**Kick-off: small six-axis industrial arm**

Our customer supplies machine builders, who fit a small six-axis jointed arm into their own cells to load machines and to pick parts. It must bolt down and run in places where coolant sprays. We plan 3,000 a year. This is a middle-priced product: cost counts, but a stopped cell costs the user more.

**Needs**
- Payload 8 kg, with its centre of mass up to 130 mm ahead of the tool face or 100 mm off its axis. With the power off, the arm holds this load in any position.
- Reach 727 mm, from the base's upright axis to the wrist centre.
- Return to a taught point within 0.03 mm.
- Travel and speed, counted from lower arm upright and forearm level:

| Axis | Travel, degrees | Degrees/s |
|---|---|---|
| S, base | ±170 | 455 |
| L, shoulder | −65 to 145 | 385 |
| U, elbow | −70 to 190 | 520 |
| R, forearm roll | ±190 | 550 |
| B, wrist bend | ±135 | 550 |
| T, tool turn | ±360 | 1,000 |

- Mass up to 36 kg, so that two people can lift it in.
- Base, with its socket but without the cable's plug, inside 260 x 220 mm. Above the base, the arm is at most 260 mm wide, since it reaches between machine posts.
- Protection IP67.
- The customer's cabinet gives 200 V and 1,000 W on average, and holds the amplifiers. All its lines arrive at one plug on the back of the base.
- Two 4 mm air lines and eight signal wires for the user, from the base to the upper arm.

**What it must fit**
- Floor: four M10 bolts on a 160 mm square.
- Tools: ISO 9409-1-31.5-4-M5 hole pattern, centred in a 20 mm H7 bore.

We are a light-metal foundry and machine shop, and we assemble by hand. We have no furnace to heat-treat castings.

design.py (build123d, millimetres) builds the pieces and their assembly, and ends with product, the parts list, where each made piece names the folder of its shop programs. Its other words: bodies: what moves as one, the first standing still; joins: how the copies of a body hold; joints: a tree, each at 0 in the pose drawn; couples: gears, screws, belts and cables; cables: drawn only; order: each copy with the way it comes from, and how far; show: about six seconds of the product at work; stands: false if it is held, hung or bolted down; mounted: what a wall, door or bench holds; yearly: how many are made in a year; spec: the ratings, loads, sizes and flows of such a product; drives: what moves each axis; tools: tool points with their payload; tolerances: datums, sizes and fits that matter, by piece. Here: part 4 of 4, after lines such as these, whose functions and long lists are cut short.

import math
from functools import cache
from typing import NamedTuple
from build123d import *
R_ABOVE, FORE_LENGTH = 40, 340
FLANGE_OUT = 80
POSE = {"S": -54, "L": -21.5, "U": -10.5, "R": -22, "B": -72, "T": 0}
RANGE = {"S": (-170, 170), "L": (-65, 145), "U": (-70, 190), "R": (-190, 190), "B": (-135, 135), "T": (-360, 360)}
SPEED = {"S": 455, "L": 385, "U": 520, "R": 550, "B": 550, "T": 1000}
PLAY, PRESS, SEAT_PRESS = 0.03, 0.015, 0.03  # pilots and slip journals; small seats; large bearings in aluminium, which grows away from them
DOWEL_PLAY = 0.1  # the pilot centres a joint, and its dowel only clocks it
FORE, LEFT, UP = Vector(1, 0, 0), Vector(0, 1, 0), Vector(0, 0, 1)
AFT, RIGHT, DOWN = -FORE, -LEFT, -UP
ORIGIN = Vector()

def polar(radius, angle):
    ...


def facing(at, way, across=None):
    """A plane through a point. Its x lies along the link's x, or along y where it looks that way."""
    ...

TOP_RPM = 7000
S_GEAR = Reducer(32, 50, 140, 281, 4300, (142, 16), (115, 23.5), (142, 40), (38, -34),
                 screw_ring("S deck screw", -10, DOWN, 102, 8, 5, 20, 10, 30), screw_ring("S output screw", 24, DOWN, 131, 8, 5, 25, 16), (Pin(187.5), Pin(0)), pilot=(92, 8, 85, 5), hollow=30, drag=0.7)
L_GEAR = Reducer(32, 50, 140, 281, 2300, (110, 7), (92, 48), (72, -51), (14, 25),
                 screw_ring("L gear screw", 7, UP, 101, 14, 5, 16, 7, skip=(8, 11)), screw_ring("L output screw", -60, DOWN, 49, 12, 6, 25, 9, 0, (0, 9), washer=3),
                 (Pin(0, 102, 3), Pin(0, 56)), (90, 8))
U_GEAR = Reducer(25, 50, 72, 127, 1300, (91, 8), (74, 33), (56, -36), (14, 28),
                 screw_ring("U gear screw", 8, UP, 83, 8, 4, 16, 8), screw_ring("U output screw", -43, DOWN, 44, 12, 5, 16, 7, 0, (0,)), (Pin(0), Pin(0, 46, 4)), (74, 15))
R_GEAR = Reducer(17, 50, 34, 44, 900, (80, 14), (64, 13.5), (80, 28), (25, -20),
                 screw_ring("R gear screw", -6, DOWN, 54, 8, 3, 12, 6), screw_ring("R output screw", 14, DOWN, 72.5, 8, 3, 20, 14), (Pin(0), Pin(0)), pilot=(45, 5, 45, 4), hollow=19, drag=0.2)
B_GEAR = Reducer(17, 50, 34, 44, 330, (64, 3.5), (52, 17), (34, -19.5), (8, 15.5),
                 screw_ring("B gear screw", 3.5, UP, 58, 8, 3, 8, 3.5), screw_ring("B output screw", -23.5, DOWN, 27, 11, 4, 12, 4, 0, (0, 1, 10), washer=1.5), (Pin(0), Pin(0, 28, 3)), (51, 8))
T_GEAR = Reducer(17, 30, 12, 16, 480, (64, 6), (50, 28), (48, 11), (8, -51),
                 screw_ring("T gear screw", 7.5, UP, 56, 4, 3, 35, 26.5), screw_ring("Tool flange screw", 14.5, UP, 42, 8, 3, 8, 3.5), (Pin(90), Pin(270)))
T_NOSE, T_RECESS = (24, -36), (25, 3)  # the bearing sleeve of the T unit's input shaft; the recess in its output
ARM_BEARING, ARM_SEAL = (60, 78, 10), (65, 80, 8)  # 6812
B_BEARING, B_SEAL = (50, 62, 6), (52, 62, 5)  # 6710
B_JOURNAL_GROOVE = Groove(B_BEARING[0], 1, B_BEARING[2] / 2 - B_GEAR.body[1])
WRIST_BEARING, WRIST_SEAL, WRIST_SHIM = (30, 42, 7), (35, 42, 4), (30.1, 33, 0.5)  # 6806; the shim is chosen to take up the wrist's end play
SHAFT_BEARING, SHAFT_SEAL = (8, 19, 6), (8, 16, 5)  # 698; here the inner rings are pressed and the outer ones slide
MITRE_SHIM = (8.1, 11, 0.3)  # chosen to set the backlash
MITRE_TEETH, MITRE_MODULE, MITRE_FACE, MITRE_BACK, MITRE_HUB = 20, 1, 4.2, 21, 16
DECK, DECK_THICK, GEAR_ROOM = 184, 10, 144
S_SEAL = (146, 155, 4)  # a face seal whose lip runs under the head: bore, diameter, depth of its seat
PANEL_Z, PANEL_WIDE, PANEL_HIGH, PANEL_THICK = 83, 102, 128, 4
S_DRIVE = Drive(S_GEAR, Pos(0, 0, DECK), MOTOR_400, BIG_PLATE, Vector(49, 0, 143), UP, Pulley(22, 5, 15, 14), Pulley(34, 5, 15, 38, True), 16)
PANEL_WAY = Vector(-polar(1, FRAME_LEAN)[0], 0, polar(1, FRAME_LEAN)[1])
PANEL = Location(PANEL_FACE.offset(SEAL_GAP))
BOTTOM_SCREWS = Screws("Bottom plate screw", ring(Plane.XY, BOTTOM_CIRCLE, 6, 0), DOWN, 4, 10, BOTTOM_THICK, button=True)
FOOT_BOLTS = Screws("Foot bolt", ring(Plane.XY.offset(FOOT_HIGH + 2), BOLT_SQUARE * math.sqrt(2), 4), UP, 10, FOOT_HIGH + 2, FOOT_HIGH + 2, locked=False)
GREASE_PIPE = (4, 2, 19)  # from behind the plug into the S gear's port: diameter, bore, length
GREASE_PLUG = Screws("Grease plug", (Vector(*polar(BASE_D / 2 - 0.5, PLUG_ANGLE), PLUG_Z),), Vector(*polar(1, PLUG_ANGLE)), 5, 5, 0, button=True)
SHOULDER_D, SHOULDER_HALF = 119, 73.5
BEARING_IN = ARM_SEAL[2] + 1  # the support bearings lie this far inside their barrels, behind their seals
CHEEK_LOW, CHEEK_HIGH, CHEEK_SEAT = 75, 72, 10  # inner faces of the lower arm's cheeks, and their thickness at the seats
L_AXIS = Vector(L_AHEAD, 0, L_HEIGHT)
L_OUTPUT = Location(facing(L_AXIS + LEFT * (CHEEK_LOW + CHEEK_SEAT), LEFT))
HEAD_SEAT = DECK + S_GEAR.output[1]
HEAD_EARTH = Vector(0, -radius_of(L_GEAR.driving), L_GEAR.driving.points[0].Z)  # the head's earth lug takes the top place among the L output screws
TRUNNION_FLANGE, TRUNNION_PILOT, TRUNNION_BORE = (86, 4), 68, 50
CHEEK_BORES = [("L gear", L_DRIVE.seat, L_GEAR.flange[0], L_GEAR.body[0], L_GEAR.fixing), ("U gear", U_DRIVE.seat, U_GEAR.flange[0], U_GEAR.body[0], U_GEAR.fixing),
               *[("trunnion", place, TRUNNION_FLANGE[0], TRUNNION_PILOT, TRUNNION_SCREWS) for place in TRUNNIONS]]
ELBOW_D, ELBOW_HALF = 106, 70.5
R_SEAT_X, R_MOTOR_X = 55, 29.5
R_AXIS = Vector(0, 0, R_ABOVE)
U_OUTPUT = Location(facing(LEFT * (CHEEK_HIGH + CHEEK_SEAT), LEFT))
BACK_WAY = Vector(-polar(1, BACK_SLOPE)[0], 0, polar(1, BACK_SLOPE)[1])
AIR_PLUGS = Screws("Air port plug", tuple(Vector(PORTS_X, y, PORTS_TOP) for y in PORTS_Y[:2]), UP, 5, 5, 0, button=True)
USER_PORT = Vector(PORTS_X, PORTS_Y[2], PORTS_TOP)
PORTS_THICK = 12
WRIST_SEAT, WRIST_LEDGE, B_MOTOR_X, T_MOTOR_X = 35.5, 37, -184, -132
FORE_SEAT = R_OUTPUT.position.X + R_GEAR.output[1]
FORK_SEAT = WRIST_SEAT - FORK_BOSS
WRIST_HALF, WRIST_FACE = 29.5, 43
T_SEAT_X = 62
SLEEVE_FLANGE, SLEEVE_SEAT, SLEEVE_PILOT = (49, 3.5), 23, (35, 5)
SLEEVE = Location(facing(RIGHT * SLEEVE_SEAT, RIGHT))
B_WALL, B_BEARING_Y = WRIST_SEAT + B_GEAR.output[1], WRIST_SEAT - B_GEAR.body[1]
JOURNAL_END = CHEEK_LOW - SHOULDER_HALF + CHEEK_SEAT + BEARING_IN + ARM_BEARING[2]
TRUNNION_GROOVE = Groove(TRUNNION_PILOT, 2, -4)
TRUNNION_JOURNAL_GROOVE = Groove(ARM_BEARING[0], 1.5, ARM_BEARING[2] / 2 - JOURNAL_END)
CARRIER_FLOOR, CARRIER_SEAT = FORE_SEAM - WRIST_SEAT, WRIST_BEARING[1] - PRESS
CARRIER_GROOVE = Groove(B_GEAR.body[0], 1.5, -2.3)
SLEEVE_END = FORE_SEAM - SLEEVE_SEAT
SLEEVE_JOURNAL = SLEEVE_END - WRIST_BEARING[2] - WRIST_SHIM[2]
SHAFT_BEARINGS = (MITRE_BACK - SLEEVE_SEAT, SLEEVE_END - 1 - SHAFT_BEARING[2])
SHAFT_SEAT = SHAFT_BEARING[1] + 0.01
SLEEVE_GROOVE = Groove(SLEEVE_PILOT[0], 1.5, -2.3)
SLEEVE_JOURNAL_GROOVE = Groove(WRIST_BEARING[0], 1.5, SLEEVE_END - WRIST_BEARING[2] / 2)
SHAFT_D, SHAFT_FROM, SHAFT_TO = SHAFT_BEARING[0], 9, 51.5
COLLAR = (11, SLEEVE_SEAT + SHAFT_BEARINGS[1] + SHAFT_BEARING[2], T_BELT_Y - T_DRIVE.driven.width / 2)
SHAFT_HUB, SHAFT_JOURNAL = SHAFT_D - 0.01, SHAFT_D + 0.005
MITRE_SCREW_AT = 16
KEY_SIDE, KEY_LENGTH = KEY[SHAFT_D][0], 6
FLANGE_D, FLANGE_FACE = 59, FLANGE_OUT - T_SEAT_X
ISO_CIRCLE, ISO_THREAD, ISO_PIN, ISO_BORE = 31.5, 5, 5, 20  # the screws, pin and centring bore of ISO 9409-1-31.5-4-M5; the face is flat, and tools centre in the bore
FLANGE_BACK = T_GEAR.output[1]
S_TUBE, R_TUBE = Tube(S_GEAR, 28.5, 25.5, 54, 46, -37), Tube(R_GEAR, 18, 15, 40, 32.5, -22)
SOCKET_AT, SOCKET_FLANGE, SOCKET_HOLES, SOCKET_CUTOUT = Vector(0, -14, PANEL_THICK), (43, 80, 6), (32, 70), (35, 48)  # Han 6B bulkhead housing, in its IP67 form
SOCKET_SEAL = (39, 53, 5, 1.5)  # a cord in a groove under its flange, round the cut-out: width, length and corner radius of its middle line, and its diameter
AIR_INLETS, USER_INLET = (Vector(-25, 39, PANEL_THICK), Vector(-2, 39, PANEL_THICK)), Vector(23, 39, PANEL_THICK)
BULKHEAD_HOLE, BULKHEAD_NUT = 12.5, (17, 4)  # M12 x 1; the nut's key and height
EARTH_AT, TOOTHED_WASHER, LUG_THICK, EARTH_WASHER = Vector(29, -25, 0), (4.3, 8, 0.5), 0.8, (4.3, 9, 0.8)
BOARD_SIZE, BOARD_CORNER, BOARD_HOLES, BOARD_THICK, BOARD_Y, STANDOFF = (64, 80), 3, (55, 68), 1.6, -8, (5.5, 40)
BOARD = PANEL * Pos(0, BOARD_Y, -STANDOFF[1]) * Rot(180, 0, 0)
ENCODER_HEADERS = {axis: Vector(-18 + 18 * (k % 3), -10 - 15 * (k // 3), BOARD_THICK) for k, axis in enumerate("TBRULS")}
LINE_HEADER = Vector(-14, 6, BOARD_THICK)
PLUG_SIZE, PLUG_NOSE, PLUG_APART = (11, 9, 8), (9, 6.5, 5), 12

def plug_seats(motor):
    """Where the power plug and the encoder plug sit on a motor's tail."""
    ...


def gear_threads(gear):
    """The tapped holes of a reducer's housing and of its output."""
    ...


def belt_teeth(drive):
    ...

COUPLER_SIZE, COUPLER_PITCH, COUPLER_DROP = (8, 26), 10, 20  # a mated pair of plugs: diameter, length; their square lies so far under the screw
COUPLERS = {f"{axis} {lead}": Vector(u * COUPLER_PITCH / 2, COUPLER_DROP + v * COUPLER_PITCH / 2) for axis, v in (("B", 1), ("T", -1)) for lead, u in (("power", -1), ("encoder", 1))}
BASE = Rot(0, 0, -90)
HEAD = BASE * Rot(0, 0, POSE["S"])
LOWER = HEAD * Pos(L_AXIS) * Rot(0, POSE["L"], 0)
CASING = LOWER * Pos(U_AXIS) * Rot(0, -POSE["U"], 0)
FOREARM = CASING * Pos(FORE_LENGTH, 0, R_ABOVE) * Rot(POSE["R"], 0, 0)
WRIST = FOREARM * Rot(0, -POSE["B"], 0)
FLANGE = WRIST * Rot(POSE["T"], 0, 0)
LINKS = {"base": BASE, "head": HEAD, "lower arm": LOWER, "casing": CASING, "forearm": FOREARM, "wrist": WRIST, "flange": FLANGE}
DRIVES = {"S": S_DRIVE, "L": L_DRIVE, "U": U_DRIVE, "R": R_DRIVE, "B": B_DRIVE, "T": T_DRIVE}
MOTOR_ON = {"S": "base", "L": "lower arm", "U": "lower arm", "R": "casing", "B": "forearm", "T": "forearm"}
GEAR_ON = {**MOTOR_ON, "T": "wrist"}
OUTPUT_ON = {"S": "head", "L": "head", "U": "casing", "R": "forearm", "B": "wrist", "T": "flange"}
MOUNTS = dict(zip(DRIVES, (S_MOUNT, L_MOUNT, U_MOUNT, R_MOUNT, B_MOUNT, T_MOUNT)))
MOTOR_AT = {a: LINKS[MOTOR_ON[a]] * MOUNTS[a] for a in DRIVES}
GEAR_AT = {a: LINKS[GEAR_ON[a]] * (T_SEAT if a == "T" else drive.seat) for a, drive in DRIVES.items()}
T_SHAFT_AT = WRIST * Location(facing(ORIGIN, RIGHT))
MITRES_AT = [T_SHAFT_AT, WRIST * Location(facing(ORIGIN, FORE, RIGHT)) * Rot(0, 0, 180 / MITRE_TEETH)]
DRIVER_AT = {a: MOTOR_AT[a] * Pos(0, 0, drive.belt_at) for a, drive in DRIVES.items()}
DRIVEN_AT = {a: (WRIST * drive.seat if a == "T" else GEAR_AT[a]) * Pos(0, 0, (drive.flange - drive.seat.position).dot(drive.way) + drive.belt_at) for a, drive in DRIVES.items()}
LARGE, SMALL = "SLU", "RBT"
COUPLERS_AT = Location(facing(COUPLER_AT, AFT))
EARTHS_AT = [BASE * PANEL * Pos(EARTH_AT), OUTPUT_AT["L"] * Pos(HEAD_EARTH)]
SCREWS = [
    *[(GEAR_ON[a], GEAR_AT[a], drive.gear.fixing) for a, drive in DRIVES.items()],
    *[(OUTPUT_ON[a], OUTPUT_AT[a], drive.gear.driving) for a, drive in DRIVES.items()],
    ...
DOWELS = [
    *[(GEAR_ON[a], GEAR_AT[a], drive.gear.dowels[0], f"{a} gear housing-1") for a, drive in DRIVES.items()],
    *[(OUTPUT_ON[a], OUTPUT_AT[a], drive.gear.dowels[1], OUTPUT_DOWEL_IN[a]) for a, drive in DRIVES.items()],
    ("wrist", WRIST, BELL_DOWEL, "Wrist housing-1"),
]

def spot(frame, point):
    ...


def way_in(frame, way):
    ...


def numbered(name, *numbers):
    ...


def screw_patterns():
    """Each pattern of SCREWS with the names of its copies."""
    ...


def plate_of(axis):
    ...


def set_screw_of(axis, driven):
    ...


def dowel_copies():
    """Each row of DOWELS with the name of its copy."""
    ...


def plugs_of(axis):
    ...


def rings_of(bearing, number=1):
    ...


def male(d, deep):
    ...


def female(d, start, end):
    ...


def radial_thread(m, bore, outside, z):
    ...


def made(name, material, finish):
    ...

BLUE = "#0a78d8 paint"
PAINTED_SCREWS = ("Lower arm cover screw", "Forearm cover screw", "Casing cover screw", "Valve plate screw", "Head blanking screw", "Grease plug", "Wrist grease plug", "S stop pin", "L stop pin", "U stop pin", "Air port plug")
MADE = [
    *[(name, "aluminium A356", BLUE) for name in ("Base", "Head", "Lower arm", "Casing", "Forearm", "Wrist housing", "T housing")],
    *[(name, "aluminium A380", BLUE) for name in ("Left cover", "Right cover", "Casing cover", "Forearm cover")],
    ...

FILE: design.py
def drive_pieces(axis):
    drive = DRIVES[axis]
    servo, gear = drive.motor, drive.gear
    servo_name = f"AC servo motor {servo.watts} W 200 V, {servo.torque} N m, up to {TOP_RPM} rpm, {servo.square} mm flange, with 24 V brake {servo.torque} N m and 24-bit absolute encoder"
    build = "hollow shaft unit" if gear.hollow else "gear set in a housing with input shaft"
    seals = "input seal, O-ring and two jacking threads" if gear is B_GEAR else "cross roller bearing, lip seals, O-rings on its flanges, grease inlet and vent"
    gear_name = f"strain wave reducer size {gear.size}, {gear.ratio}:1, {build}, {seals}, {gear.flange[0]} mm flange"
    pieces = {f"{axis} motor {part}": {"bought": servo_name, "material": material, "finish": finish, "grams": round(share * servo.grams)}
              for part, material, finish, share in (("stator", "steel", "black paint", 0.47), ("rotor", "steel", "steel", 0.18), ("brake", "steel", "dark grey paint", 0.29), ("encoder", "PBT-GF30", "black plastic", 0.06))}
    for part, share, holes in zip(("housing", "output", "wave generator"), (0.38, 0.36, 0.26) if gear.hollow else (0.5, 0.28, 0.22), (*gear_threads(gear), [])):
        pieces[f"{axis} gear {part}"] = {"bought": gear_name, "material": "steel", "finish": "steel", "grams": round(share * gear.grams), "threads": [t for h in holes for t in h.threads()]}
    for name, size in ((f"{axis} motor pulley", drive.driver), (f"{axis} gear pulley", drive.driven)):
        metal = "steel" if size.bore > 14 else "aluminium"
        pieces[name] = {"bought": f"timing pulley HTD {size.pitch}M, {size.teeth} teeth, for a {size.belt} mm belt, bore {size.bore} with keyway{', flanged' * size.flanged}", "material": metal, "finish": metal,
                        "threads": radial_thread(size.set_screw[0], size.bore, size.tip, 0)}
    pitch = drive.driver.pitch
    pieces[f"{axis} belt"] = {"bought": f"timing belt HTD {pitch}M, {belt_teeth(drive)} teeth, {drive.driver.belt} mm wide", "material": "rubber", "finish": "black rubber"}
    return pieces


PIECES = {
    **{name: entry for row in MADE for name, entry in made(*row).items()},
    **{name: entry for axis in DRIVES for name, entry in drive_pieces(axis).items()},
    **{s.piece: {"bought": f"{'ISO7380' if s.button else 'ISO4762'} M{s.m}x{s.length}", **({"finish": BLUE} if s.name in PAINTED_SCREWS else {})} for _, _, s in SCREWS},
    **{f"{name} bearing {ring_} ring": {"bought": bought, "material": "steel", "finish": "steel", "grams": round(share * grams, 1)} for ring_, share in (("inner", 0.25), ("outer", 0.75))
       for name, bought, grams in (("Support", "ball bearing 6812-2RS C3 60 x 78 x 10", 104), ("B", "ball bearing 6710-2RS C3 50 x 62 x 6", 34), ("Wrist", "ball bearing 6806-2RS C3 30 x 42 x 7", 26),
                                   ("Shaft", "ball bearing 698-2RS C3 8 x 19 x 6", 7.2))},
    **{f"{name} seal": {"bought": "rotary shaft seal with dust lip, NBR, {} x {} x {}".format(*size), "material": "rubber NBR", "finish": "black rubber"}
       for name, size in (("Trunnion", ARM_SEAL), ("B", B_SEAL), ("Wrist", WRIST_SEAL), ("T shaft", SHAFT_SEAL))},
    "S seal": {"bought": "axial lip seal, NBR, {} x {} x {}".format(*S_SEAL), "material": "rubber NBR", "finish": "black rubber"},
    **{f"{name} O-ring": {"bought": f"ORING {groove.pilot - 2 * groove.cord:g}x{groove.cord}", "material": "rubber NBR"}
       for name, groove in (("Trunnion", TRUNNION_GROOVE), ("Carrier", CARRIER_GROOVE), ("Sleeve", SLEEVE_GROOVE),
                            ("Trunnion journal", TRUNNION_JOURNAL_GROOVE), ("B journal", B_JOURNAL_GROOVE), ("Sleeve journal", SLEEVE_JOURNAL_GROOVE))},
    **{f"{name} shim": {"bought": "shim ring {:.0f} x {} x {}".format(*size), "material": "steel", "finish": "steel"} for name, size in (("Wrist", WRIST_SHIM), ("Mitre", MITRE_SHIM))},
    **{f"Dowel D{pin.d}": {"bought": f"ISO2338 {pin.d}x{2 * pin.d}"} for _, _, pin, _ in DOWELS},
    "Key": {"bought": f"parallel key DIN 6885 A {KEY_SIDE} x {KEY_SIDE} x {KEY_LENGTH}", "material": "steel", "finish": "steel"},
    "Grease pipe": {"bought": f"steel pipe {GREASE_PIPE[0]} x 1, {GREASE_PIPE[2]} long", "material": "steel", "finish": "steel"},
    "Couplers": {"bought": "holder with four keyed and latched in-line connectors, 8 mm across, 6 poles, 250 V 4 A", "material": "PBT-GF30", "finish": "black plastic", "grams": 16},
    "Power plug": {"bought": "keyed and latched motor plug, 6 poles, 250 V 10 A", "material": "PBT-GF30", "finish": "orange plastic", "grams": 4},
    "Encoder plug": {"bought": "keyed and latched encoder plug, 6 poles", "material": "PBT-GF30", "finish": "black plastic", "grams": 3},
    **{f"{name} set screw, thread lock": {"bought": f"ISO4026 {size}"} for name, size in (("Large", "M4x6"), ("Small", "M3x4"), ("Mitre", "M3x4"))},
    "Mitre gear": {"bought": f"mitre gear module {MITRE_MODULE}, {MITRE_TEETH} teeth, bore {SHAFT_D} with keyway, case-hardened", "material": "case-hardening steel 16MnCr5", "finish": "steel",
                   "threads": radial_thread(3, SHAFT_D, MITRE_HUB, MITRE_SCREW_AT)},
    "Main socket": {"bought": "heavy-duty bulkhead connector Han 6B, sealed IP67 housing with DDD insert, 55 poles, 250 V 10 A", "material": "aluminium", "finish": "light grey paint", "grams": 160},
    "Main socket seal": {"bought": f"flange seal for the Han 6B housing, NBR, cord {SOCKET_SEAL[3]}", "material": "rubber NBR", "finish": "black rubber"},
    "Air inlet": {"bought": "bulkhead air union M12 x 1 with O-ring, for 4 mm tube", "material": "brass", "finish": "brass", "threads": male(12, 10)},
    "Air outlet": {"bought": "push-in air fitting M5 with sealing ring, for 4 mm tube", "material": "brass", "finish": "brass", "threads": male(5, 4)},
    "User socket": {"bought": "M12 panel socket with O-ring, 8 poles, 30 V 2 A", "material": "brass", "finish": "chrome", "grams": 14, "threads": male(12, PORTS_THICK + 2)},
    "Earth lug": {"bought": "ring terminal M4", "material": "copper", "finish": "steel"},
    "Toothed washer": {"bought": "toothed lock washer DIN 6797 A 4.3", "material": "steel", "finish": "zinc steel"},
    "Earth washer": {"bought": "ISO7089 M4"},
    "Bulkhead nut": {"bought": "lock nut M12 x 1", "material": "brass", "finish": "brass", "threads": female(12, 0, -BULKHEAD_NUT[1])},
    "Standoff, thread lock": {"bought": f"hexagon spacer M3, male and female, {STANDOFF[1]} long", "material": "steel", "finish": "zinc steel", "threads": male(3, PANEL_THICK) + female(3, STANDOFF[1], STANDOFF[1] - 7)},
    "Harness saddle": {"bought": "cable tie saddle M4 with its tie", "material": "PA6", "finish": "white plastic"},
    "S harness bush": {"bought": f"slit cable bush for a {S_TUBE.bore} mm bore", "material": "rubber", "finish": "black rubber"},
    "Foot washer": {"bought": "ISO7089 M10"},
    "Foot bolt": {"bought": "socket head anchor bolt M10, its part above the floor", "material": "steel", "finish": "zinc steel"},
}

BODIES = {
    "base": ["Base-1"],
    "head": ["Head-1", "Washer ring-1", "S cable tube-1", "S harness bush-1", "Toothed washer-2", "Earth lug-2", "Earth washer-2", "Trunnion seal-1", rings_of("Support", 1)[1]],
    "lower arm": ["Lower arm-1", "Left cover-1", "Right cover-1", *[copy for name in ("Harness saddle", "Lower arm gasket", "Trunnion", "Trunnion O-ring", "Trunnion journal O-ring", "Support bearing inner ring") for copy in numbered(name, 1, 2)]],
    "casing": ["Casing-1", "Casing cover-1", "Casing gasket-1", "User socket-2", *numbered("Air outlet", 1, 2), "Couplers-1", "Trunnion seal-2", rings_of("Support", 2)[1]],
    "forearm": ["Forearm-1", "Valve plate-1", "Valve gasket-1", "R cable tube-1", *numbered("Forearm cover", 1, 2), *numbered("Forearm gasket", 1, 2),
                "Bearing carrier-1", "Carrier O-ring-1", "B journal O-ring-1", "Wrist seal-1", rings_of("Wrist")[1], rings_of("B")[0]],
    "wrist": ["Wrist housing-1", "B washer ring-1", "T housing-1", "Flange ring-1", "T sleeve-1", "Sleeve O-ring-1", "Sleeve journal O-ring-1", "Wrist shim-1", "B seal-1", "T shaft seal-1", rings_of("Wrist")[0], rings_of("B")[1], *numbered("Shaft bearing outer ring", 1, 2)],
    "flange": ["Tool flange-1"],
    "T shaft": ["T shaft-1", "Mitre gear-1", "Mitre set screw, thread lock-1", *numbered("Key", 1, 2), *numbered("Shaft bearing inner ring", 1, 2)],
    **{f"{a} input": [f"{a} gear wave generator-1"] for a in DRIVES},
    **{f"{a} rotor": [f"{a} motor rotor-1", f"{a} motor pulley-1", set_screw_of(a, False)] for a in DRIVES},
}
BODIES["T input"] += ["Mitre gear-2", "Mitre shim-1", "Key-3", "Mitre set screw, thread lock-2"]
PULLEY_ON = {**{a: f"{a} input" for a in DRIVES}, "T": "T shaft"}
for a in DRIVES:
    BODIES[MOTOR_ON[a]] += [*[f"{a} motor {part}-1" for part in ("stator", "brake", "encoder")], f"{a} belt-1", plate_of(a), *plugs_of(a)]
    BODIES[GEAR_ON[a]].append(f"{a} gear housing-1")
    BODIES[OUTPUT_ON[a]].append(f"{a} gear output-1")
    BODIES[PULLEY_ON[a]] += [f"{a} gear pulley-1", set_screw_of(a, True)]
for link, _, _, names in screw_patterns():
    BODIES[link] += names
for link, *_, name in dowel_copies():
    BODIES[link].append(name)

# Each gasket is stuck to the piece that has its bosses.
STUCK_TO = {"Lower arm gasket-1": "Left cover-1", "Lower arm gasket-2": "Right cover-1", "Casing gasket-1": "Casing cover-1", "Forearm gasket-1": "Forearm cover-1", "Forearm gasket-2": "Forearm cover-2",
            "Valve gasket-1": "Forearm-1", "Connector gasket-1": "Base-1", "Bottom gasket-1": "Base-1"}

JOINS = [
    *[[plug, f"{a} motor encoder-1", "press"] for a in DRIVES for plug in plugs_of(a)],  # the plugs are pushed in and latch
    # The foot bolts are screwed into the cell's floor plate, which isn't drawn, and clamp the feet
    *[join for k in (1, 2, 3, 4) for join in ([f"Foot washer-{k}", "Base-1", "rests"], [f"Foot bolt-{k}", f"Foot washer-{k}", "rests"])],
    *[[seal, piece, "glue"] for seal, piece in STUCK_TO.items()],
    *[[name, host, "press"] for *_, host, name in dowel_copies()],
    *[[piece, seat, "press"] for piece, seat in (("S harness bush-1", "S cable tube-1"), ("Grease pipe-1", "S gear housing-1"), ("S seal-1", "Base-1"), ("Trunnion seal-1", "Head-1"), ("Trunnion seal-2", "Casing-1"),
                                                 ("B seal-1", "Wrist housing-1"), ("Wrist seal-1", "Bearing carrier-1"), ("T shaft seal-1", "T sleeve-1"))],
    *[join for (inner, outer), cord, seat in ((rings_of("Support", 1), "Trunnion journal O-ring-1", "Head-1"), (rings_of("Support", 2), "Trunnion journal O-ring-2", "Casing-1"),
                                              (rings_of("B"), "B journal O-ring-1", "Wrist housing-1"), (rings_of("Wrist"), "Sleeve journal O-ring-1", "Bearing carrier-1"))
      for join in ([inner, cord, "press"], [outer, seat, "press"])],
    *[[ring_, "T shaft-1", "press"] for ring_ in numbered("Shaft bearing inner ring", 1, 2)],
]


def hinge(name, on, moves, frame, axis=UP, **more):
    return {"name": name, "type": "hinge", "on": on, "moves": moves, "at": spot(frame, ORIGIN), "axis": way_in(frame, axis), **more}


CHAIN = list(LINKS)
JOINTS = [
    *[hinge(a, CHAIN[k], CHAIN[k + 1], frame, axis, range=[end - POSE[a] for end in RANGE[a]])
      for k, (a, frame, axis) in enumerate((("S", GEAR_AT["S"], UP), ("L", LOWER, LEFT), ("U", CASING, RIGHT), ("R", GEAR_AT["R"], UP), ("B", WRIST, RIGHT), ("T", GEAR_AT["T"], UP)))],
    *[hinge(f"{a} input", GEAR_ON[a], f"{a} input", GEAR_AT[a]) for a in DRIVES],
    hinge("T shaft", "wrist", "T shaft", WRIST * SLEEVE),
    *[hinge(f"{a} rotor", MOTOR_ON[a], f"{a} rotor", MOTOR_AT[a]) for a in DRIVES],
]
GEAR_SENSE = {"S": -1, "L": 1, "U": 1, "R": -1, "B": 1, "T": -1}
COUPLES = [
    *[{"follows": f"{a} input", "drive": a, "ratio": GEAR_SENSE[a] * d.gear.ratio, "between": [f"{a} gear wave generator-1", f"{a} gear output-1"], "unit": True} for a, d in DRIVES.items()],
    {"follows": "T shaft", "drive": "T input", "ratio": -1, "between": ["Mitre gear-1", "Mitre gear-2"]},
    # The T belt lies in the forearm, so the T motor turns with the sum of the T shaft and B; here it follows the shaft alone
    *[{"follows": f"{a} rotor", "drive": PULLEY_ON[a], "between": [f"{a} motor pulley-1", f"{a} gear pulley-1"], "belt": f"{a} belt-1"} for a in DRIVES],
]

EFFICIENCY, OVERLOAD = 0.78, 3


def rating(axis):
    """What the motor gives through belt and gear, or what the gear bears if that is less."""
    drive = DRIVES[axis]
    torque = drive.motor.torque * drive.driven.teeth / drive.driver.teeth
    given, most = [(times * torque - drive.gear.drag) * drive.gear.ratio * EFFICIENCY for times in (1, OVERLOAD)]
    return {"joint": axis, "by": [f"{axis} motor stator-1", f"{axis} motor rotor-1"], "rated": round(min(given, drive.gear.rated), 1), "peak": round(min(most, drive.gear.peak)),
            "speed": SPEED[axis], "brake": True,
            **({"with": "B"} if axis == "T" else {})}


# ---------------------------------------------------------------- order of assembly
def put(names, frame=None, way=UP, travel=40):
    names = [names] if isinstance(names, str) else names
    return {"put": names, "from": way_in(frame, way), "travel": travel} if frame else {"put": names}


def drive_in(name, which=None, travel=None):
    """Steps that drive the screws of that name, or one pattern of them."""
    patterns = [row for row in screw_patterns() if row[2].name == name]
    return [put(names, frame, s.way, travel or s.length + 25) for _, frame, s, names in (patterns if which is None else patterns[which:which + 1])]


def fit_pulley(axis, driven, way=UP):
    frame = (DRIVEN_AT if driven else DRIVER_AT)[axis]
    return [put(f"{axis} {'gear' if driven else 'motor'} pulley-1", frame, way, 25), put(set_screw_of(axis, driven), frame, FORE, 25)]


def motor_group(axis):
    frame, servo = MOTOR_AT[axis], DRIVES[axis].motor
    return {"group": f"{axis} motor", "steps": [put([f"{axis} motor {part}-1" for part in ("stator", "brake", "encoder", "rotor")]), put(plate_of(axis), frame),
                                                *drive_in(f"{axis} motor screw", travel=servo.length + 10), *fit_pulley(axis, False), put(plugs_of(axis), frame, DOWN, 15)]}


def press_dowels(*hosts):
    return [put(name, frame, pin.way, 2 * pin.d) for _, frame, pin, host, name in dowel_copies() if host in hosts]


def gear_group(axis, *steps):
    parts = [f"{axis} gear {part}-1" for part in ("housing", "output", "wave generator")]
    return {"group": f"{axis} gear", "steps": [put(parts), *press_dowels(*parts), *steps]}


def stretch_on(name):
    """An O-ring or an endless belt, which is stretched or laid over what it lies on."""
    return {"put": [name], "in_place": "wound"}


def fit_motor(axis, *path):
    """The belt is laid round the flanged pulley and the plain one slides into it. The motor is then pushed along its slots with a force gauge, and screwed tight."""
    motor_in, belt_on = {"put": [f"@{axis} motor"], "path": list(path)}, stretch_on(f"{axis} belt-1")
    return [motor_group(axis), *((motor_in, belt_on) if DRIVES[axis].driver.flanged else (belt_on, motor_in)), *drive_in(f"{axis} plate screw", travel=150 if axis == "R" else None)]


def move(frame, way, travel):
    return [travel * v for v in way_in(frame, way)]


def fit_earth(number, travel=25):
    return [*[put(f"{name}-{number}", EARTHS_AT[number - 1], DOWN, travel) for name in ("Toothed washer", "Earth lug", "Earth washer")], *drive_in("Earth screw", number - 1, travel)]


def fit_arm_joint(axis, number):
    """The gear goes in from the left, its output screws and the trunnion from the right."""
    trunnion = {"group": f"{axis} trunnion", "steps": [put(f"Trunnion-{number}"), stretch_on(f"Trunnion O-ring-{number}"), stretch_on(f"Trunnion journal O-ring-{number}")]}
    washer = [put("Washer ring-1", LOWER, RIGHT, 170)] if DRIVES[axis].gear.driving.washer else []
    return [gear_group(axis, *fit_pulley(axis, True)), put(f"@{axis} gear", LOWER, LEFT, 75), *drive_in(f"{axis} gear screw"), *washer, *drive_in(f"{axis} output screw", travel=170),
            trunnion, put(f"@{axis} trunnion", LOWER, RIGHT, 50), *drive_in("Trunnion screw", number - 1)]


def close(cover, seal, frame, way, screw, which=None):
    if STUCK_TO[seal] == cover:
        steps = [{"group": cover.lower(), "steps": [put(cover), put(seal, frame, -way, 10)]}, put(f"@{cover.lower()}", frame, way, 70)]
    else:
        steps = [put(seal, frame, way), put(cover, frame, way, 70)]
    return [*steps, *drive_in(screw, which)]


HEAD_STEPS = [
    put("Head-1"), *press_dowels("Head-1"),
    *fit_earth(2, 120), put(rings_of("Support", 1), HEAD, RIGHT), put("Trunnion seal-1", HEAD, RIGHT),
    gear_group("S", put("S cable tube-1", HEAD, UP, 90), *drive_in("Cable tube screw", 0), put("S harness bush-1", HEAD), *fit_pulley("S", True, DOWN)),
    put("@S gear", HEAD, DOWN, 50), *drive_in("S output screw"), *drive_in("S stop pin"), *drive_in("Head blanking screw"),
]
# Each small bearing is pressed on to the shaft by its inner ring.
SLEEVE_STEPS = [
    put("T sleeve-1"), stretch_on("Sleeve O-ring-1"), stretch_on("Sleeve journal O-ring-1"), put("T shaft seal-1", T_SHAFT_AT),
    {"group": "T shaft", "steps": [put("T shaft-1"), put(rings_of("Shaft", 2), T_SHAFT_AT, DOWN)]}, put("@T shaft", T_SHAFT_AT), put(rings_of("Shaft", 1), T_SHAFT_AT, DOWN),
    put(numbered("Key", 1, 2), T_SHAFT_AT, AFT, 15), put("Mitre gear-1", T_SHAFT_AT, DOWN), put("Mitre set screw, thread lock-1", T_SHAFT_AT, FORE), put("Wrist shim-1", T_SHAFT_AT),
]
FOREARM_STEPS = [
    put("Forearm-1"),
    {"group": "wrist housing", "steps": [put("Wrist housing-1"), *press_dowels("Wrist housing-1"), put(rings_of("B"), WRIST, LEFT), put("B seal-1", WRIST, LEFT)]}, put("@wrist housing", FOREARM, FORE, 90),
    gear_group("B", stretch_on("B journal O-ring-1"), *fit_pulley("B", True)), put("@B gear", FOREARM, LEFT), *drive_in("B gear screw"),
    put("B washer ring-1", FOREARM, RIGHT, 75), *drive_in("B output screw", travel=75),
    {"group": "T sleeve", "steps": SLEEVE_STEPS}, put("@T sleeve", FOREARM, RIGHT), *drive_in("T sleeve screw"),
    {"group": "carrier", "steps": [put("Bearing carrier-1"), stretch_on("Carrier O-ring-1"), put(rings_of("Wrist"), FOREARM, LEFT), put("Wrist seal-1", FOREARM, LEFT)]},
    put("@carrier", FOREARM, RIGHT), *drive_in("Carrier screw"), *fit_pulley("T", True),
    put("T housing-1", WRIST, FORE),
    gear_group("T", put("Mitre shim-1", WRIST, AFT), put("Key-3", MITRES_AT[1], AFT, 15), put("Mitre gear-2", WRIST, AFT), put("Mitre set screw, thread lock-2", MITRES_AT[1], FORE)), put("@T gear", WRIST, FORE, 75),
    put("Flange ring-1", WRIST, FORE), *drive_in("T gear screw"),
    {"group": "tool flange", "steps": [put("Tool flange-1"), *press_dowels("Tool flange-1")]}, put("@tool flange", WRIST, FORE), *drive_in("Tool flange screw"), *drive_in("Wrist grease plug"),
    *fit_motor("B", move(FOREARM, LEFT, 110)), *fit_motor("T", move(FOREARM, RIGHT, 100)),
    gear_group("R", put("R cable tube-1", FOREARM, FORE, 65), *drive_in("Cable tube screw", 1), *fit_pulley("R", True, DOWN)), put("@R gear", FOREARM, AFT), *drive_in("R output screw"),
]
UPPER_ARM_STEPS = [
    put("Casing-1"), *press_dowels("Casing-1"), put(rings_of("Support", 2), CASING, RIGHT), put("Trunnion seal-2", CASING, RIGHT), put("User socket-2", CASING),
    {"put": numbered("Air outlet", 1, 2), "path": [move(CASING, DOWN, 20), move(CASING, AFT, 80)]}, *drive_in("Air port plug"),
    {"group": "forearm", "steps": FOREARM_STEPS}, put("@forearm", CASING, FORE, 60), *drive_in("R gear screw", travel=160),
]
PANEL_STEPS = [
    put("Connector plate-1"), {"group": "main socket", "steps": [put("Main socket-1"), stretch_on("Main socket seal-1")]}, put("@main socket", BASE * PANEL), *drive_in("Main socket screw"),
    put([*numbered("Air inlet", 1, 2), "User socket-1"], BASE * PANEL),
    put(numbered("Bulkhead nut", 1, 2, 3), BASE * PANEL, DOWN), *fit_earth(1),
    put(numbered("Standoff, thread lock", 1, 2, 3, 4), BASE * PANEL, DOWN), put("Encoder board-1", BASE * BOARD), *drive_in("Board screw"),
]
LOWER_STEPS = [put("Lower arm-1"), *drive_in("L stop pin"), *drive_in("U stop pin"), put(numbered("Harness saddle", 1, 2), LOWER, RIGHT), *drive_in("Saddle screw"), *drive_in("Lock hole screw")]
ORDER = [
    put("Base-1"), put("S seal-1", BASE),
    {"group": "head", "steps": HEAD_STEPS}, put("@head", BASE, UP, 70), *drive_in("S deck screw", travel=200), *fit_motor("S", move(BASE, AFT, 3), move(BASE, DOWN, 175)),
    put("Grease pipe-1", BASE, GREASE_PLUG.way), *drive_in("Grease plug"),
    {"group": "lower arm", "steps": LOWER_STEPS}, put("@lower arm", LOWER, UP, 140), *fit_arm_joint("L", 1),
    {"group": "upper arm", "steps": UPPER_ARM_STEPS}, put("@upper arm", LOWER, UP, 150), *fit_arm_joint("U", 2), *fit_motor("L", move(LOWER, LEFT, 195)), *fit_motor("U", move(LOWER, LEFT, 195)),
    *fit_motor("R", move(CASING, AFT, 15), move(CASING, (-4, 0, 3), 130)), put("Couplers-1", CASING, AFT, 60), *drive_in("Coupler screw", travel=60),
    {"group": "connector plate", "steps": PANEL_STEPS}, *close("@connector plate", "Connector gasket-1", BASE, PANEL_WAY, "Connector plate screw"),
    *close("Bottom plate-1", "Bottom gasket-1", BASE, DOWN, BOTTOM_SCREWS.name),
    *close("Left cover-1", "Lower arm gasket-1", LOWER, LEFT, "Lower arm cover screw", 0), *close("Right cover-1", "Lower arm gasket-2", LOWER, RIGHT, "Lower arm cover screw", 1),
    *close("Casing cover-1", "Casing gasket-1", CASING, BACK_WAY, "Casing cover screw"), *close("Valve plate-1", "Valve gasket-1", FOREARM, UP, "Valve plate screw"),
    *close("Forearm cover-1", "Forearm gasket-1", FOREARM, LEFT, "Forearm cover screw", 0), *close("Forearm cover-2", "Forearm gasket-2", FOREARM, RIGHT, "Forearm cover screw", 1),
    *[{"put": [f"Foot {part}-{k + 1}"], "path": [[0, 0, 35], spot(BASE, (p.X, p.Y, 35))]} for k, p in enumerate(FOOT_BOLTS.points) for part in ("washer", "bolt")],
]

# ---------------------------------------------------------------- harness
STRANDS = {"B power": (0, 0), "T power": (5, 0), "B encoder": (2.5, 4.3), "T encoder": (2.5, -4.3), "R power": (-5, 0), "R encoder": (-2.5, -4.3), "user": (-2.5, 4.3),
           "L power": (-7.5, -4.3), "L encoder": (-7.5, 4.3), "U power": (7.5, -4.3), "U encoder": (7.5, 4.3), "air 1": (0, 8.6), "air 2": (0, -8.6), "earth": (4.2, 7.9)}
ROUND, FLAT = (1, 1), (1.45, 0.6)
# link, middle, direction, the way across, spread
TRUNK = [
    ("base", (0, 0, 74), UP, FORE, ROUND), ("base", (0, 0, 146), UP, FORE, ROUND),
    ("head", (0, 0, 236), UP, FORE, ROUND), ("head", (22, -12, 305), (0.45, -0.45, 0.77), FORE, ROUND), ("head", (40, -50, 328), RIGHT, FORE, ROUND),
    ("lower arm", (0, -76, -3), RIGHT, FORE, ROUND), ("lower arm", (-7, -102, 28), (-0.3, 0, 1), FORE, FLAT), ("lower arm", (-33.5, -101, 93), (-0.23, 0, 1), FORE, FLAT),
    ("lower arm", (-42, -101, 150), UP, FORE, FLAT), ("lower arm", (-29, -101, 266), (0.3, 0, 1), FORE, FLAT), ("lower arm", (-9, -100, 317), (0.35, 0, 1), FORE, FLAT),
    ("lower arm", (0, -73, 348), LEFT, FORE, ROUND), ("casing", (0, -54, 2), LEFT, FORE, ROUND),
]
IN_R_TUBE = {"B power": (-2.6, -2.6), "B encoder": (2.6, -2.6), "T power": (-2.6, 2.6), "T encoder": (2.6, 2.6)}
COIL_FROM, COIL_RADIUS, COIL_PITCH, COIL_QUARTERS = -234, 26, 10, {"B": 9, "T": 11}


def knot(link, point, way=None):
    return [link, spot(LINKS[link], point), *([way_in(LINKS[link], way)] if way else [])]


def along_trunk(strand, stations):
    u, v = STRANDS[strand]
    return [knot(link, facing(at, way, across).from_local_coords((u * wide, v * high)), way) for link, at, way, across, (wide, high) in TRUNK[:stations]]


def at_plug(axis, encoder):
    """The end of a lead: straight into the plugs of L and U, sideways into the others."""
    seat, mount = plug_seats(DRIVES[axis].motor)[encoder], Plane(MOUNTS[axis])
    if axis in "LU":
        return knot(MOTOR_ON[axis], mount.from_local_coords(seat - UP * PLUG_SIZE[2]), mount.z_dir)
    return knot(MOTOR_ON[axis], mount.from_local_coords(seat + Vector(0, PLUG_SIZE[1] / 2, -PLUG_SIZE[2] / 2)), -mount.y_dir)


def behind_panel(point, way):
    """A point of a lead in the connector plate's frame."""
    return ["base", spot(BASE * PANEL, point), way_in(BASE * PANEL, way)]


def at_socket(column, row):
    return behind_panel(SOCKET_AT + Vector(5 * column, 7.8 * row, -10), DOWN)


def at_board(header, way=UP):
    return ["base", spot(BASE * BOARD, header + UP * 6), way_in(BASE * BOARD, way)]


def motor_lead(axis, encoder):
    """In the base each lead hangs in a loop, which takes the twist of S and lets the connector plate be drawn out."""
    strand, side = f"{axis} {'encoder' if encoder else 'power'}", 1 - 2 * encoder
    if encoder:
        header = ENCODER_HEADERS[axis]
        y = -header.X + (header.Y + 17) / 3
        start = [at_board(header), knot("base", (-36, y, 58 - header.Y), DOWN), knot("base", (-19, 0.7 * y, 52), FORE)][:1 if axis == "S" else 3]
    else:
        column = "TBRULS".index(axis) - 2.5
        start = [at_socket(column, 0), behind_panel((5 * column, -36, -26), RIGHT), knot("base", (-54, -5 * column, 20), FORE)]
    if axis == "S" and encoder:
        way = [knot("base", (-12, -44, 66), (0.6, -0.4, -0.7)), knot("base", (30, -62, 26), (1, 0, -0.3))]
    elif axis == "S":
        way = [knot("base", (-14, -38, 19), (1, -0.9, 0)), knot("base", (22, -54, 20), FORE)]
    elif axis in "LU":
        way = along_trunk(strand, 8 if axis == "L" else 9)
    elif axis == "R":
        way = [*along_trunk(strand, len(TRUNK)), knot("casing", (-22, -41, 6 * side), AFT)]
    else:
        socket = Plane(COUPLERS_AT).from_local_coords(COUPLERS[strand] + UP * COUPLER_SIZE[1])
        u, v = STRANDS[strand]
        way = [*along_trunk(strand, len(TRUNK)), knot("casing", (u - 16, socket.Y - 30, socket.Z - 32), (-0.7, 0.1, 0.7)), knot("casing", (-58, socket.Y - 28, socket.Z - 2), AFT),
               knot("casing", (socket.X - 14, socket.Y - 14, socket.Z), LEFT)]
        return lead(axis, encoder, [*start, *way, knot("casing", socket, FORE)])
    return lead(axis, encoder, [*start, *way, at_plug(axis, encoder)])


def lead(axis, encoder, through):
    return {"d": 3.2 if encoder else 4.5 if axis in LARGE else 3.8, "finish": "purple rubber" if encoder else "orange rubber", "through": through}


def forearm_lead(axis, encoder):
    """From the coupler loosely through the R tube, then coiled in the forearm's neck: 600 mm take the 190 degrees of R."""
    strand, side = f"{axis} {'encoder' if encoder else 'power'}", 1 - 2 * encoder
    y, z = IN_R_TUBE[strand]
    way = [knot("casing", Plane(COUPLERS_AT).from_local_coords(COUPLERS[strand]), FORE), knot("casing", (28, y, R_ABOVE + z), FORE), knot("casing", (80, y, R_ABOVE + z), FORE),
           knot("forearm", (COIL_FROM - 15, y, z), FORE), knot("forearm", (COIL_FROM - 2 - z, 7 + y / 2, 12 - y), (0.3, 0.85, 0.45))]
    for quarter in range(COIL_QUARTERS[axis] + 1):
        turn = -90 * quarter
        way.append(knot("forearm", (COIL_FROM - z + COIL_PITCH * quarter / 4, *polar(COIL_RADIUS - y, turn)), (COIL_PITCH / math.tau / COIL_RADIUS, *polar(1, turn - 90))))
    if axis == "B":
        way += [knot("forearm", (B_MOTOR_X + 6 * side - 9, -30, -36 - side), (0.6, -0.8, 0))]
    else:
        way += [knot("forearm", (-190, 14 - y, 32), FORE), knot("forearm", (T_MOTOR_X + 6 * side - 13, 24, 36 + side), (0.75, 0.65, 0))]
    return lead(axis, encoder, [*way, at_plug(axis, encoder)])


def head_earth():
    """From the main socket's earth terminal up through S to the head's lug."""
    tail = Plane(L_OUTPUT).from_local_coords(HEAD_EARTH + Vector(0, 14, -2.8))
    loop = [at_socket(2, 2), behind_panel((17.5, -10, -27), RIGHT), behind_panel((17.5, -38, -27), RIGHT), knot("base", (-54, -17.5, 20), FORE), knot("base", (-14, -10, 36), (0.7, 0.5, 0.8))]
    return {"d": 2.5, "finish": "green rubber", "through": [*loop, *along_trunk("earth", 3), knot("head", (30, 7, 296), (0.3, 0.1, 1)), knot("head", (38, 12, 320), (0.1, 0.4, 1)), knot("head", tail, UP)]}


def user_line(strand, start, end, y, finish):
    loop = [behind_panel(start, DOWN), knot("base", (-56, y, 122), FORE), *[knot("base", (-37, y, z), DOWN) for z in (103, 74)], knot("base", (-19, 0.7 * y, 56), FORE)]
    rise = knot("casing", (end.X + 20 + 0.1 * end.Y, -34 + 0.1 * end.Y, 24), (-0.3, 0.6, 0.7))
    across = [knot("casing", (end.X + 6 + 0.15 * end.Y, end.Y - 18, 29), (-0.3, 1, 0.1))] * (end.Y > 0)
    return {"d": 4, "finish": finish, "through": [*loop, *along_trunk(strand, len(TRUNK)), rise, *across, knot("casing", end, UP)]}


def band(point, size, ra=0.8, **more):
    return {"at": [round(v, 3) for v in point], "size": size, "ra": ra, **more}


def bore_at(middle, d, size="H7", toward=UP, **more):
    return band(middle + toward * d / 2, size, **more)


def round_at(d, z, size="js6", ra=0.8):
    return band((0, d / 2, z), size, ra)


def dowel_band(pin):
    return bore_at(pin.at + pin.way * 2, pin.d + DOWEL_PLAY, "H8", FORE, position=0.04)


def barrel_bands(axis, half, gear, place):
    return [bore_at(axis + RIGHT * (half - BEARING_IN - 5), ARM_BEARING[1], "JS6", position=0.03), bore_at(axis + RIGHT * (half - 4), ARM_SEAL[1], "H8", ra=1.6),
            bore_at(place.position + LEFT * (gear.output[1] + 0.8), gear.output[0], position=0.03)]


# Seats, journals and pilots are held closer than the rest, and the two bores of an axis to one line. Journals and pilots are drawn at the middle of their bands.
TOLERANCES = {
    "Base": [bore_at(UP * (DECK - 5), S_GEAR.pilot[0], toward=LEFT), dowel_band(S_GEAR.dowels[0].placed(S_DRIVE.seat))],
    "Head": [*barrel_bands(L_AXIS, SHOULDER_HALF, L_GEAR, L_OUTPUT), bore_at(UP * (HEAD_SEAT + 5), S_GEAR.pilot[2], toward=LEFT), dowel_band(S_GEAR.dowels[1].placed(S_DRIVE.seat))],
    "Lower arm": [bore_at(place.position - Plane(place).z_dir * 5, bore, position=0.03) for _, place, _, bore, _ in CHEEK_BORES],
    "Casing": [*barrel_bands(ORIGIN, ELBOW_HALF, U_GEAR, U_OUTPUT), bore_at(R_AXIS + FORE * (R_SEAT_X - 3), R_GEAR.pilot[0])],
    "Forearm": [*[bore_at(way * (WRIST_SEAT - 3), B_GEAR.body[0], position=0.03) for way in (LEFT, RIGHT)], bore_at(FORE * (FORE_SEAT + 4), R_GEAR.pilot[2])],
    "Wrist housing": [bore_at(LEFT * (B_BEARING_Y + 3), B_BEARING[1], "JS6", position=0.03), bore_at(LEFT * (B_WALL + 0.8), B_GEAR.output[0]),
                      bore_at(RIGHT * (SLEEVE_SEAT - 3), SLEEVE_PILOT[0], position=0.03), bore_at(FORE * (WRIST_FACE - 4), T_GEAR.body[0], toward=LEFT, position=0.05)],
    "T housing": [bore_at(FORE * (T_SEAT_X - 8), T_GEAR.body[0], toward=LEFT)],
    "Trunnion": [round_at(ARM_BEARING[0] - PLAY, 8 - JOURNAL_END), round_at(ARM_SEAL[0], -CHEEK_SEAT - 4, "h9"), round_at(TRUNNION_PILOT - PLAY, 2 - CHEEK_SEAT)],
    "Bearing carrier": [round_at(B_GEAR.body[0] - PLAY, 1 - FORK_SEAT), round_at(CARRIER_SEAT, 3, "JS6")],
    "T sleeve": [round_at(WRIST_BEARING[0] - PLAY, SLEEVE_END - 6), round_at(WRIST_SEAL[0], SLEEVE_JOURNAL - 3, "h9"), round_at(SLEEVE_PILOT[0] - PLAY, 1 - SLEEVE_PILOT[1]),
                 *[round_at(SHAFT_SEAT, z + 3, "JS6") for z in SHAFT_BEARINGS]],
    "T shaft": [round_at(SHAFT_JOURNAL, COLLAR[1] - 10, ra=0.4)],
    "Tool flange": [round_at(ISO_BORE, FLANGE_FACE - 4, "H7"), round_at(FLANGE_D, FLANGE_FACE - 3, "h7"), round_at(T_RECESS[0] - PLAY, FLANGE_BACK - 1)],
}


def swing(seconds, **angles):
    return {"move": {a: angle - POSE[a] for a, angle in angles.items()}, "seconds": seconds}


product = {
    "name": "Motoman six-axis industrial robot arm",
    "yearly": 3000,
    "pieces": PIECES,
    "bodies": BODIES,
    "joins": JOINS,
    "joints": JOINTS,
    "couples": COUPLES,
    "drives": [rating(axis) for axis in DRIVES],
    "tools": [{"on": "Tool flange-1", "at": spot(FLANGE, FORE * FLANGE_OUT), "payload_kg": 8}],
    #   motor power, 3 x 200 V from one amplifier an axis, with the peak that it is set to: 2.5 A (7.5 A) for S, 4.2 A (7.6 A) for L, 2.5 A (4.2 A) for U, 1.5 A (2.8 A) for R, 1.5 A (2.4 A) for B, 0.9 A (1.4 A) for T;
    #     0.5 mm2 cores in the thick orange leads, 0.3 mm2 in the thin ones
    #   brakes, 24 V from the brake relays: 0.27 A each for S, L and U, 0.25 A each for R, B and T; two more cores in each orange lead
    #   encoders, 5 V 0.9 A, fused in the cabinet, and six serial pairs: the grey lead to J1 of the encoder board, then J2 to J7 and a purple lead to each encoder
    #   encoder backup, 3.6 V 0.2 mA from the board's lithium cell or a spare pack on J8, each through a resistor and a diode that keep it from being charged or shorted; in the purple leads
    #   protective earth: a green lead to the connector plate's earth screw, another to the head's, and a core in each orange lead to its motor's frame and link
    # The user's eight signal cores (24 V 2 A) and two air tubes (0.5 MPa, 2.5 mm bore) run from the connector plate to the top of the casing, where screws plug the air ports.
    # The leads of B and T part at the couplers in the casing. A bush, two saddles and the couplers hold the harness between its twisting lengths.
    # Its sleeving and its ties at the standoffs and at the end of the coil are left off
    "cables": [
        *[motor_lead(axis, encoder) for axis in DRIVES for encoder in (0, 1)],
        *[forearm_lead(axis, encoder) for axis in "BT" for encoder in (0, 1)],
        head_earth(),
        {"d": 4.5, "finish": "grey rubber", "through": [at_socket(-2, 1), behind_panel((-22, -10, -25), (-1, -0.2, -0.7)), behind_panel((-35.5, -13, -46), DOWN), behind_panel((-27, -14, -66), (1, 0, -0.2)),
                                                          at_board(LINE_HEADER, DOWN)]},
        {"d": 2.5, "finish": "green rubber", "through": [at_socket(1, 2), behind_panel((8, 13, -16), (0.4, 1, 0)), behind_panel((20, 19, -11), (1, -0.3, 0.5)),
                                                           behind_panel(EARTH_AT + Vector(0, 14, -2.8), RIGHT)]},
        user_line("user", USER_INLET - UP * (PORTS_THICK + 2), USER_PORT - UP * (PORTS_THICK + 2), -10, "black rubber"),
        *[user_line(f"air {k}", inlet - UP * 10, outlet - UP * (PORTS_THICK + 11), y, "white plastic") for k, inlet, outlet, y in zip((1, 2), AIR_INLETS, AIR_PLUGS.points, (27, 9))],
    ],
    "tolerances": {name: {"general": "ISO 2768-mK", "features": features} for name, features in TOLERANCES.items()},
    "order": ORDER,
    "show": [
        swing(1.2, S=-85, L=25, U=-5, R=0, B=-60, T=0), swing(0.6, S=-85, L=48, U=-2, R=0, B=-40, T=90), swing(0.7, S=-85, L=10, U=15, R=0, B=-95, T=90),
        swing(1.3, S=10, L=-10, U=35, R=110, B=45, T=-90), swing(1.1, S=90, L=30, U=0, R=0, B=-60, T=-270), swing(0.6, S=90, L=52, U=5, R=0, B=-43, T=-270), swing(1.5, **POSE),
    ],
    "stands": False,
    "mounted": ["Base-1"],
    # Lip seals close every joint, and O-rings the pilots beside them. The two faces of the T housing are closed with liquid gasket, which isn't drawn
    "spec": {"grams": 32000, "volts": 200, "watts": 1000, "ip": 67, "mates": [["Tool flange-1", "PCD 31.5"], ["Base-1", "holes 160"]]},
}
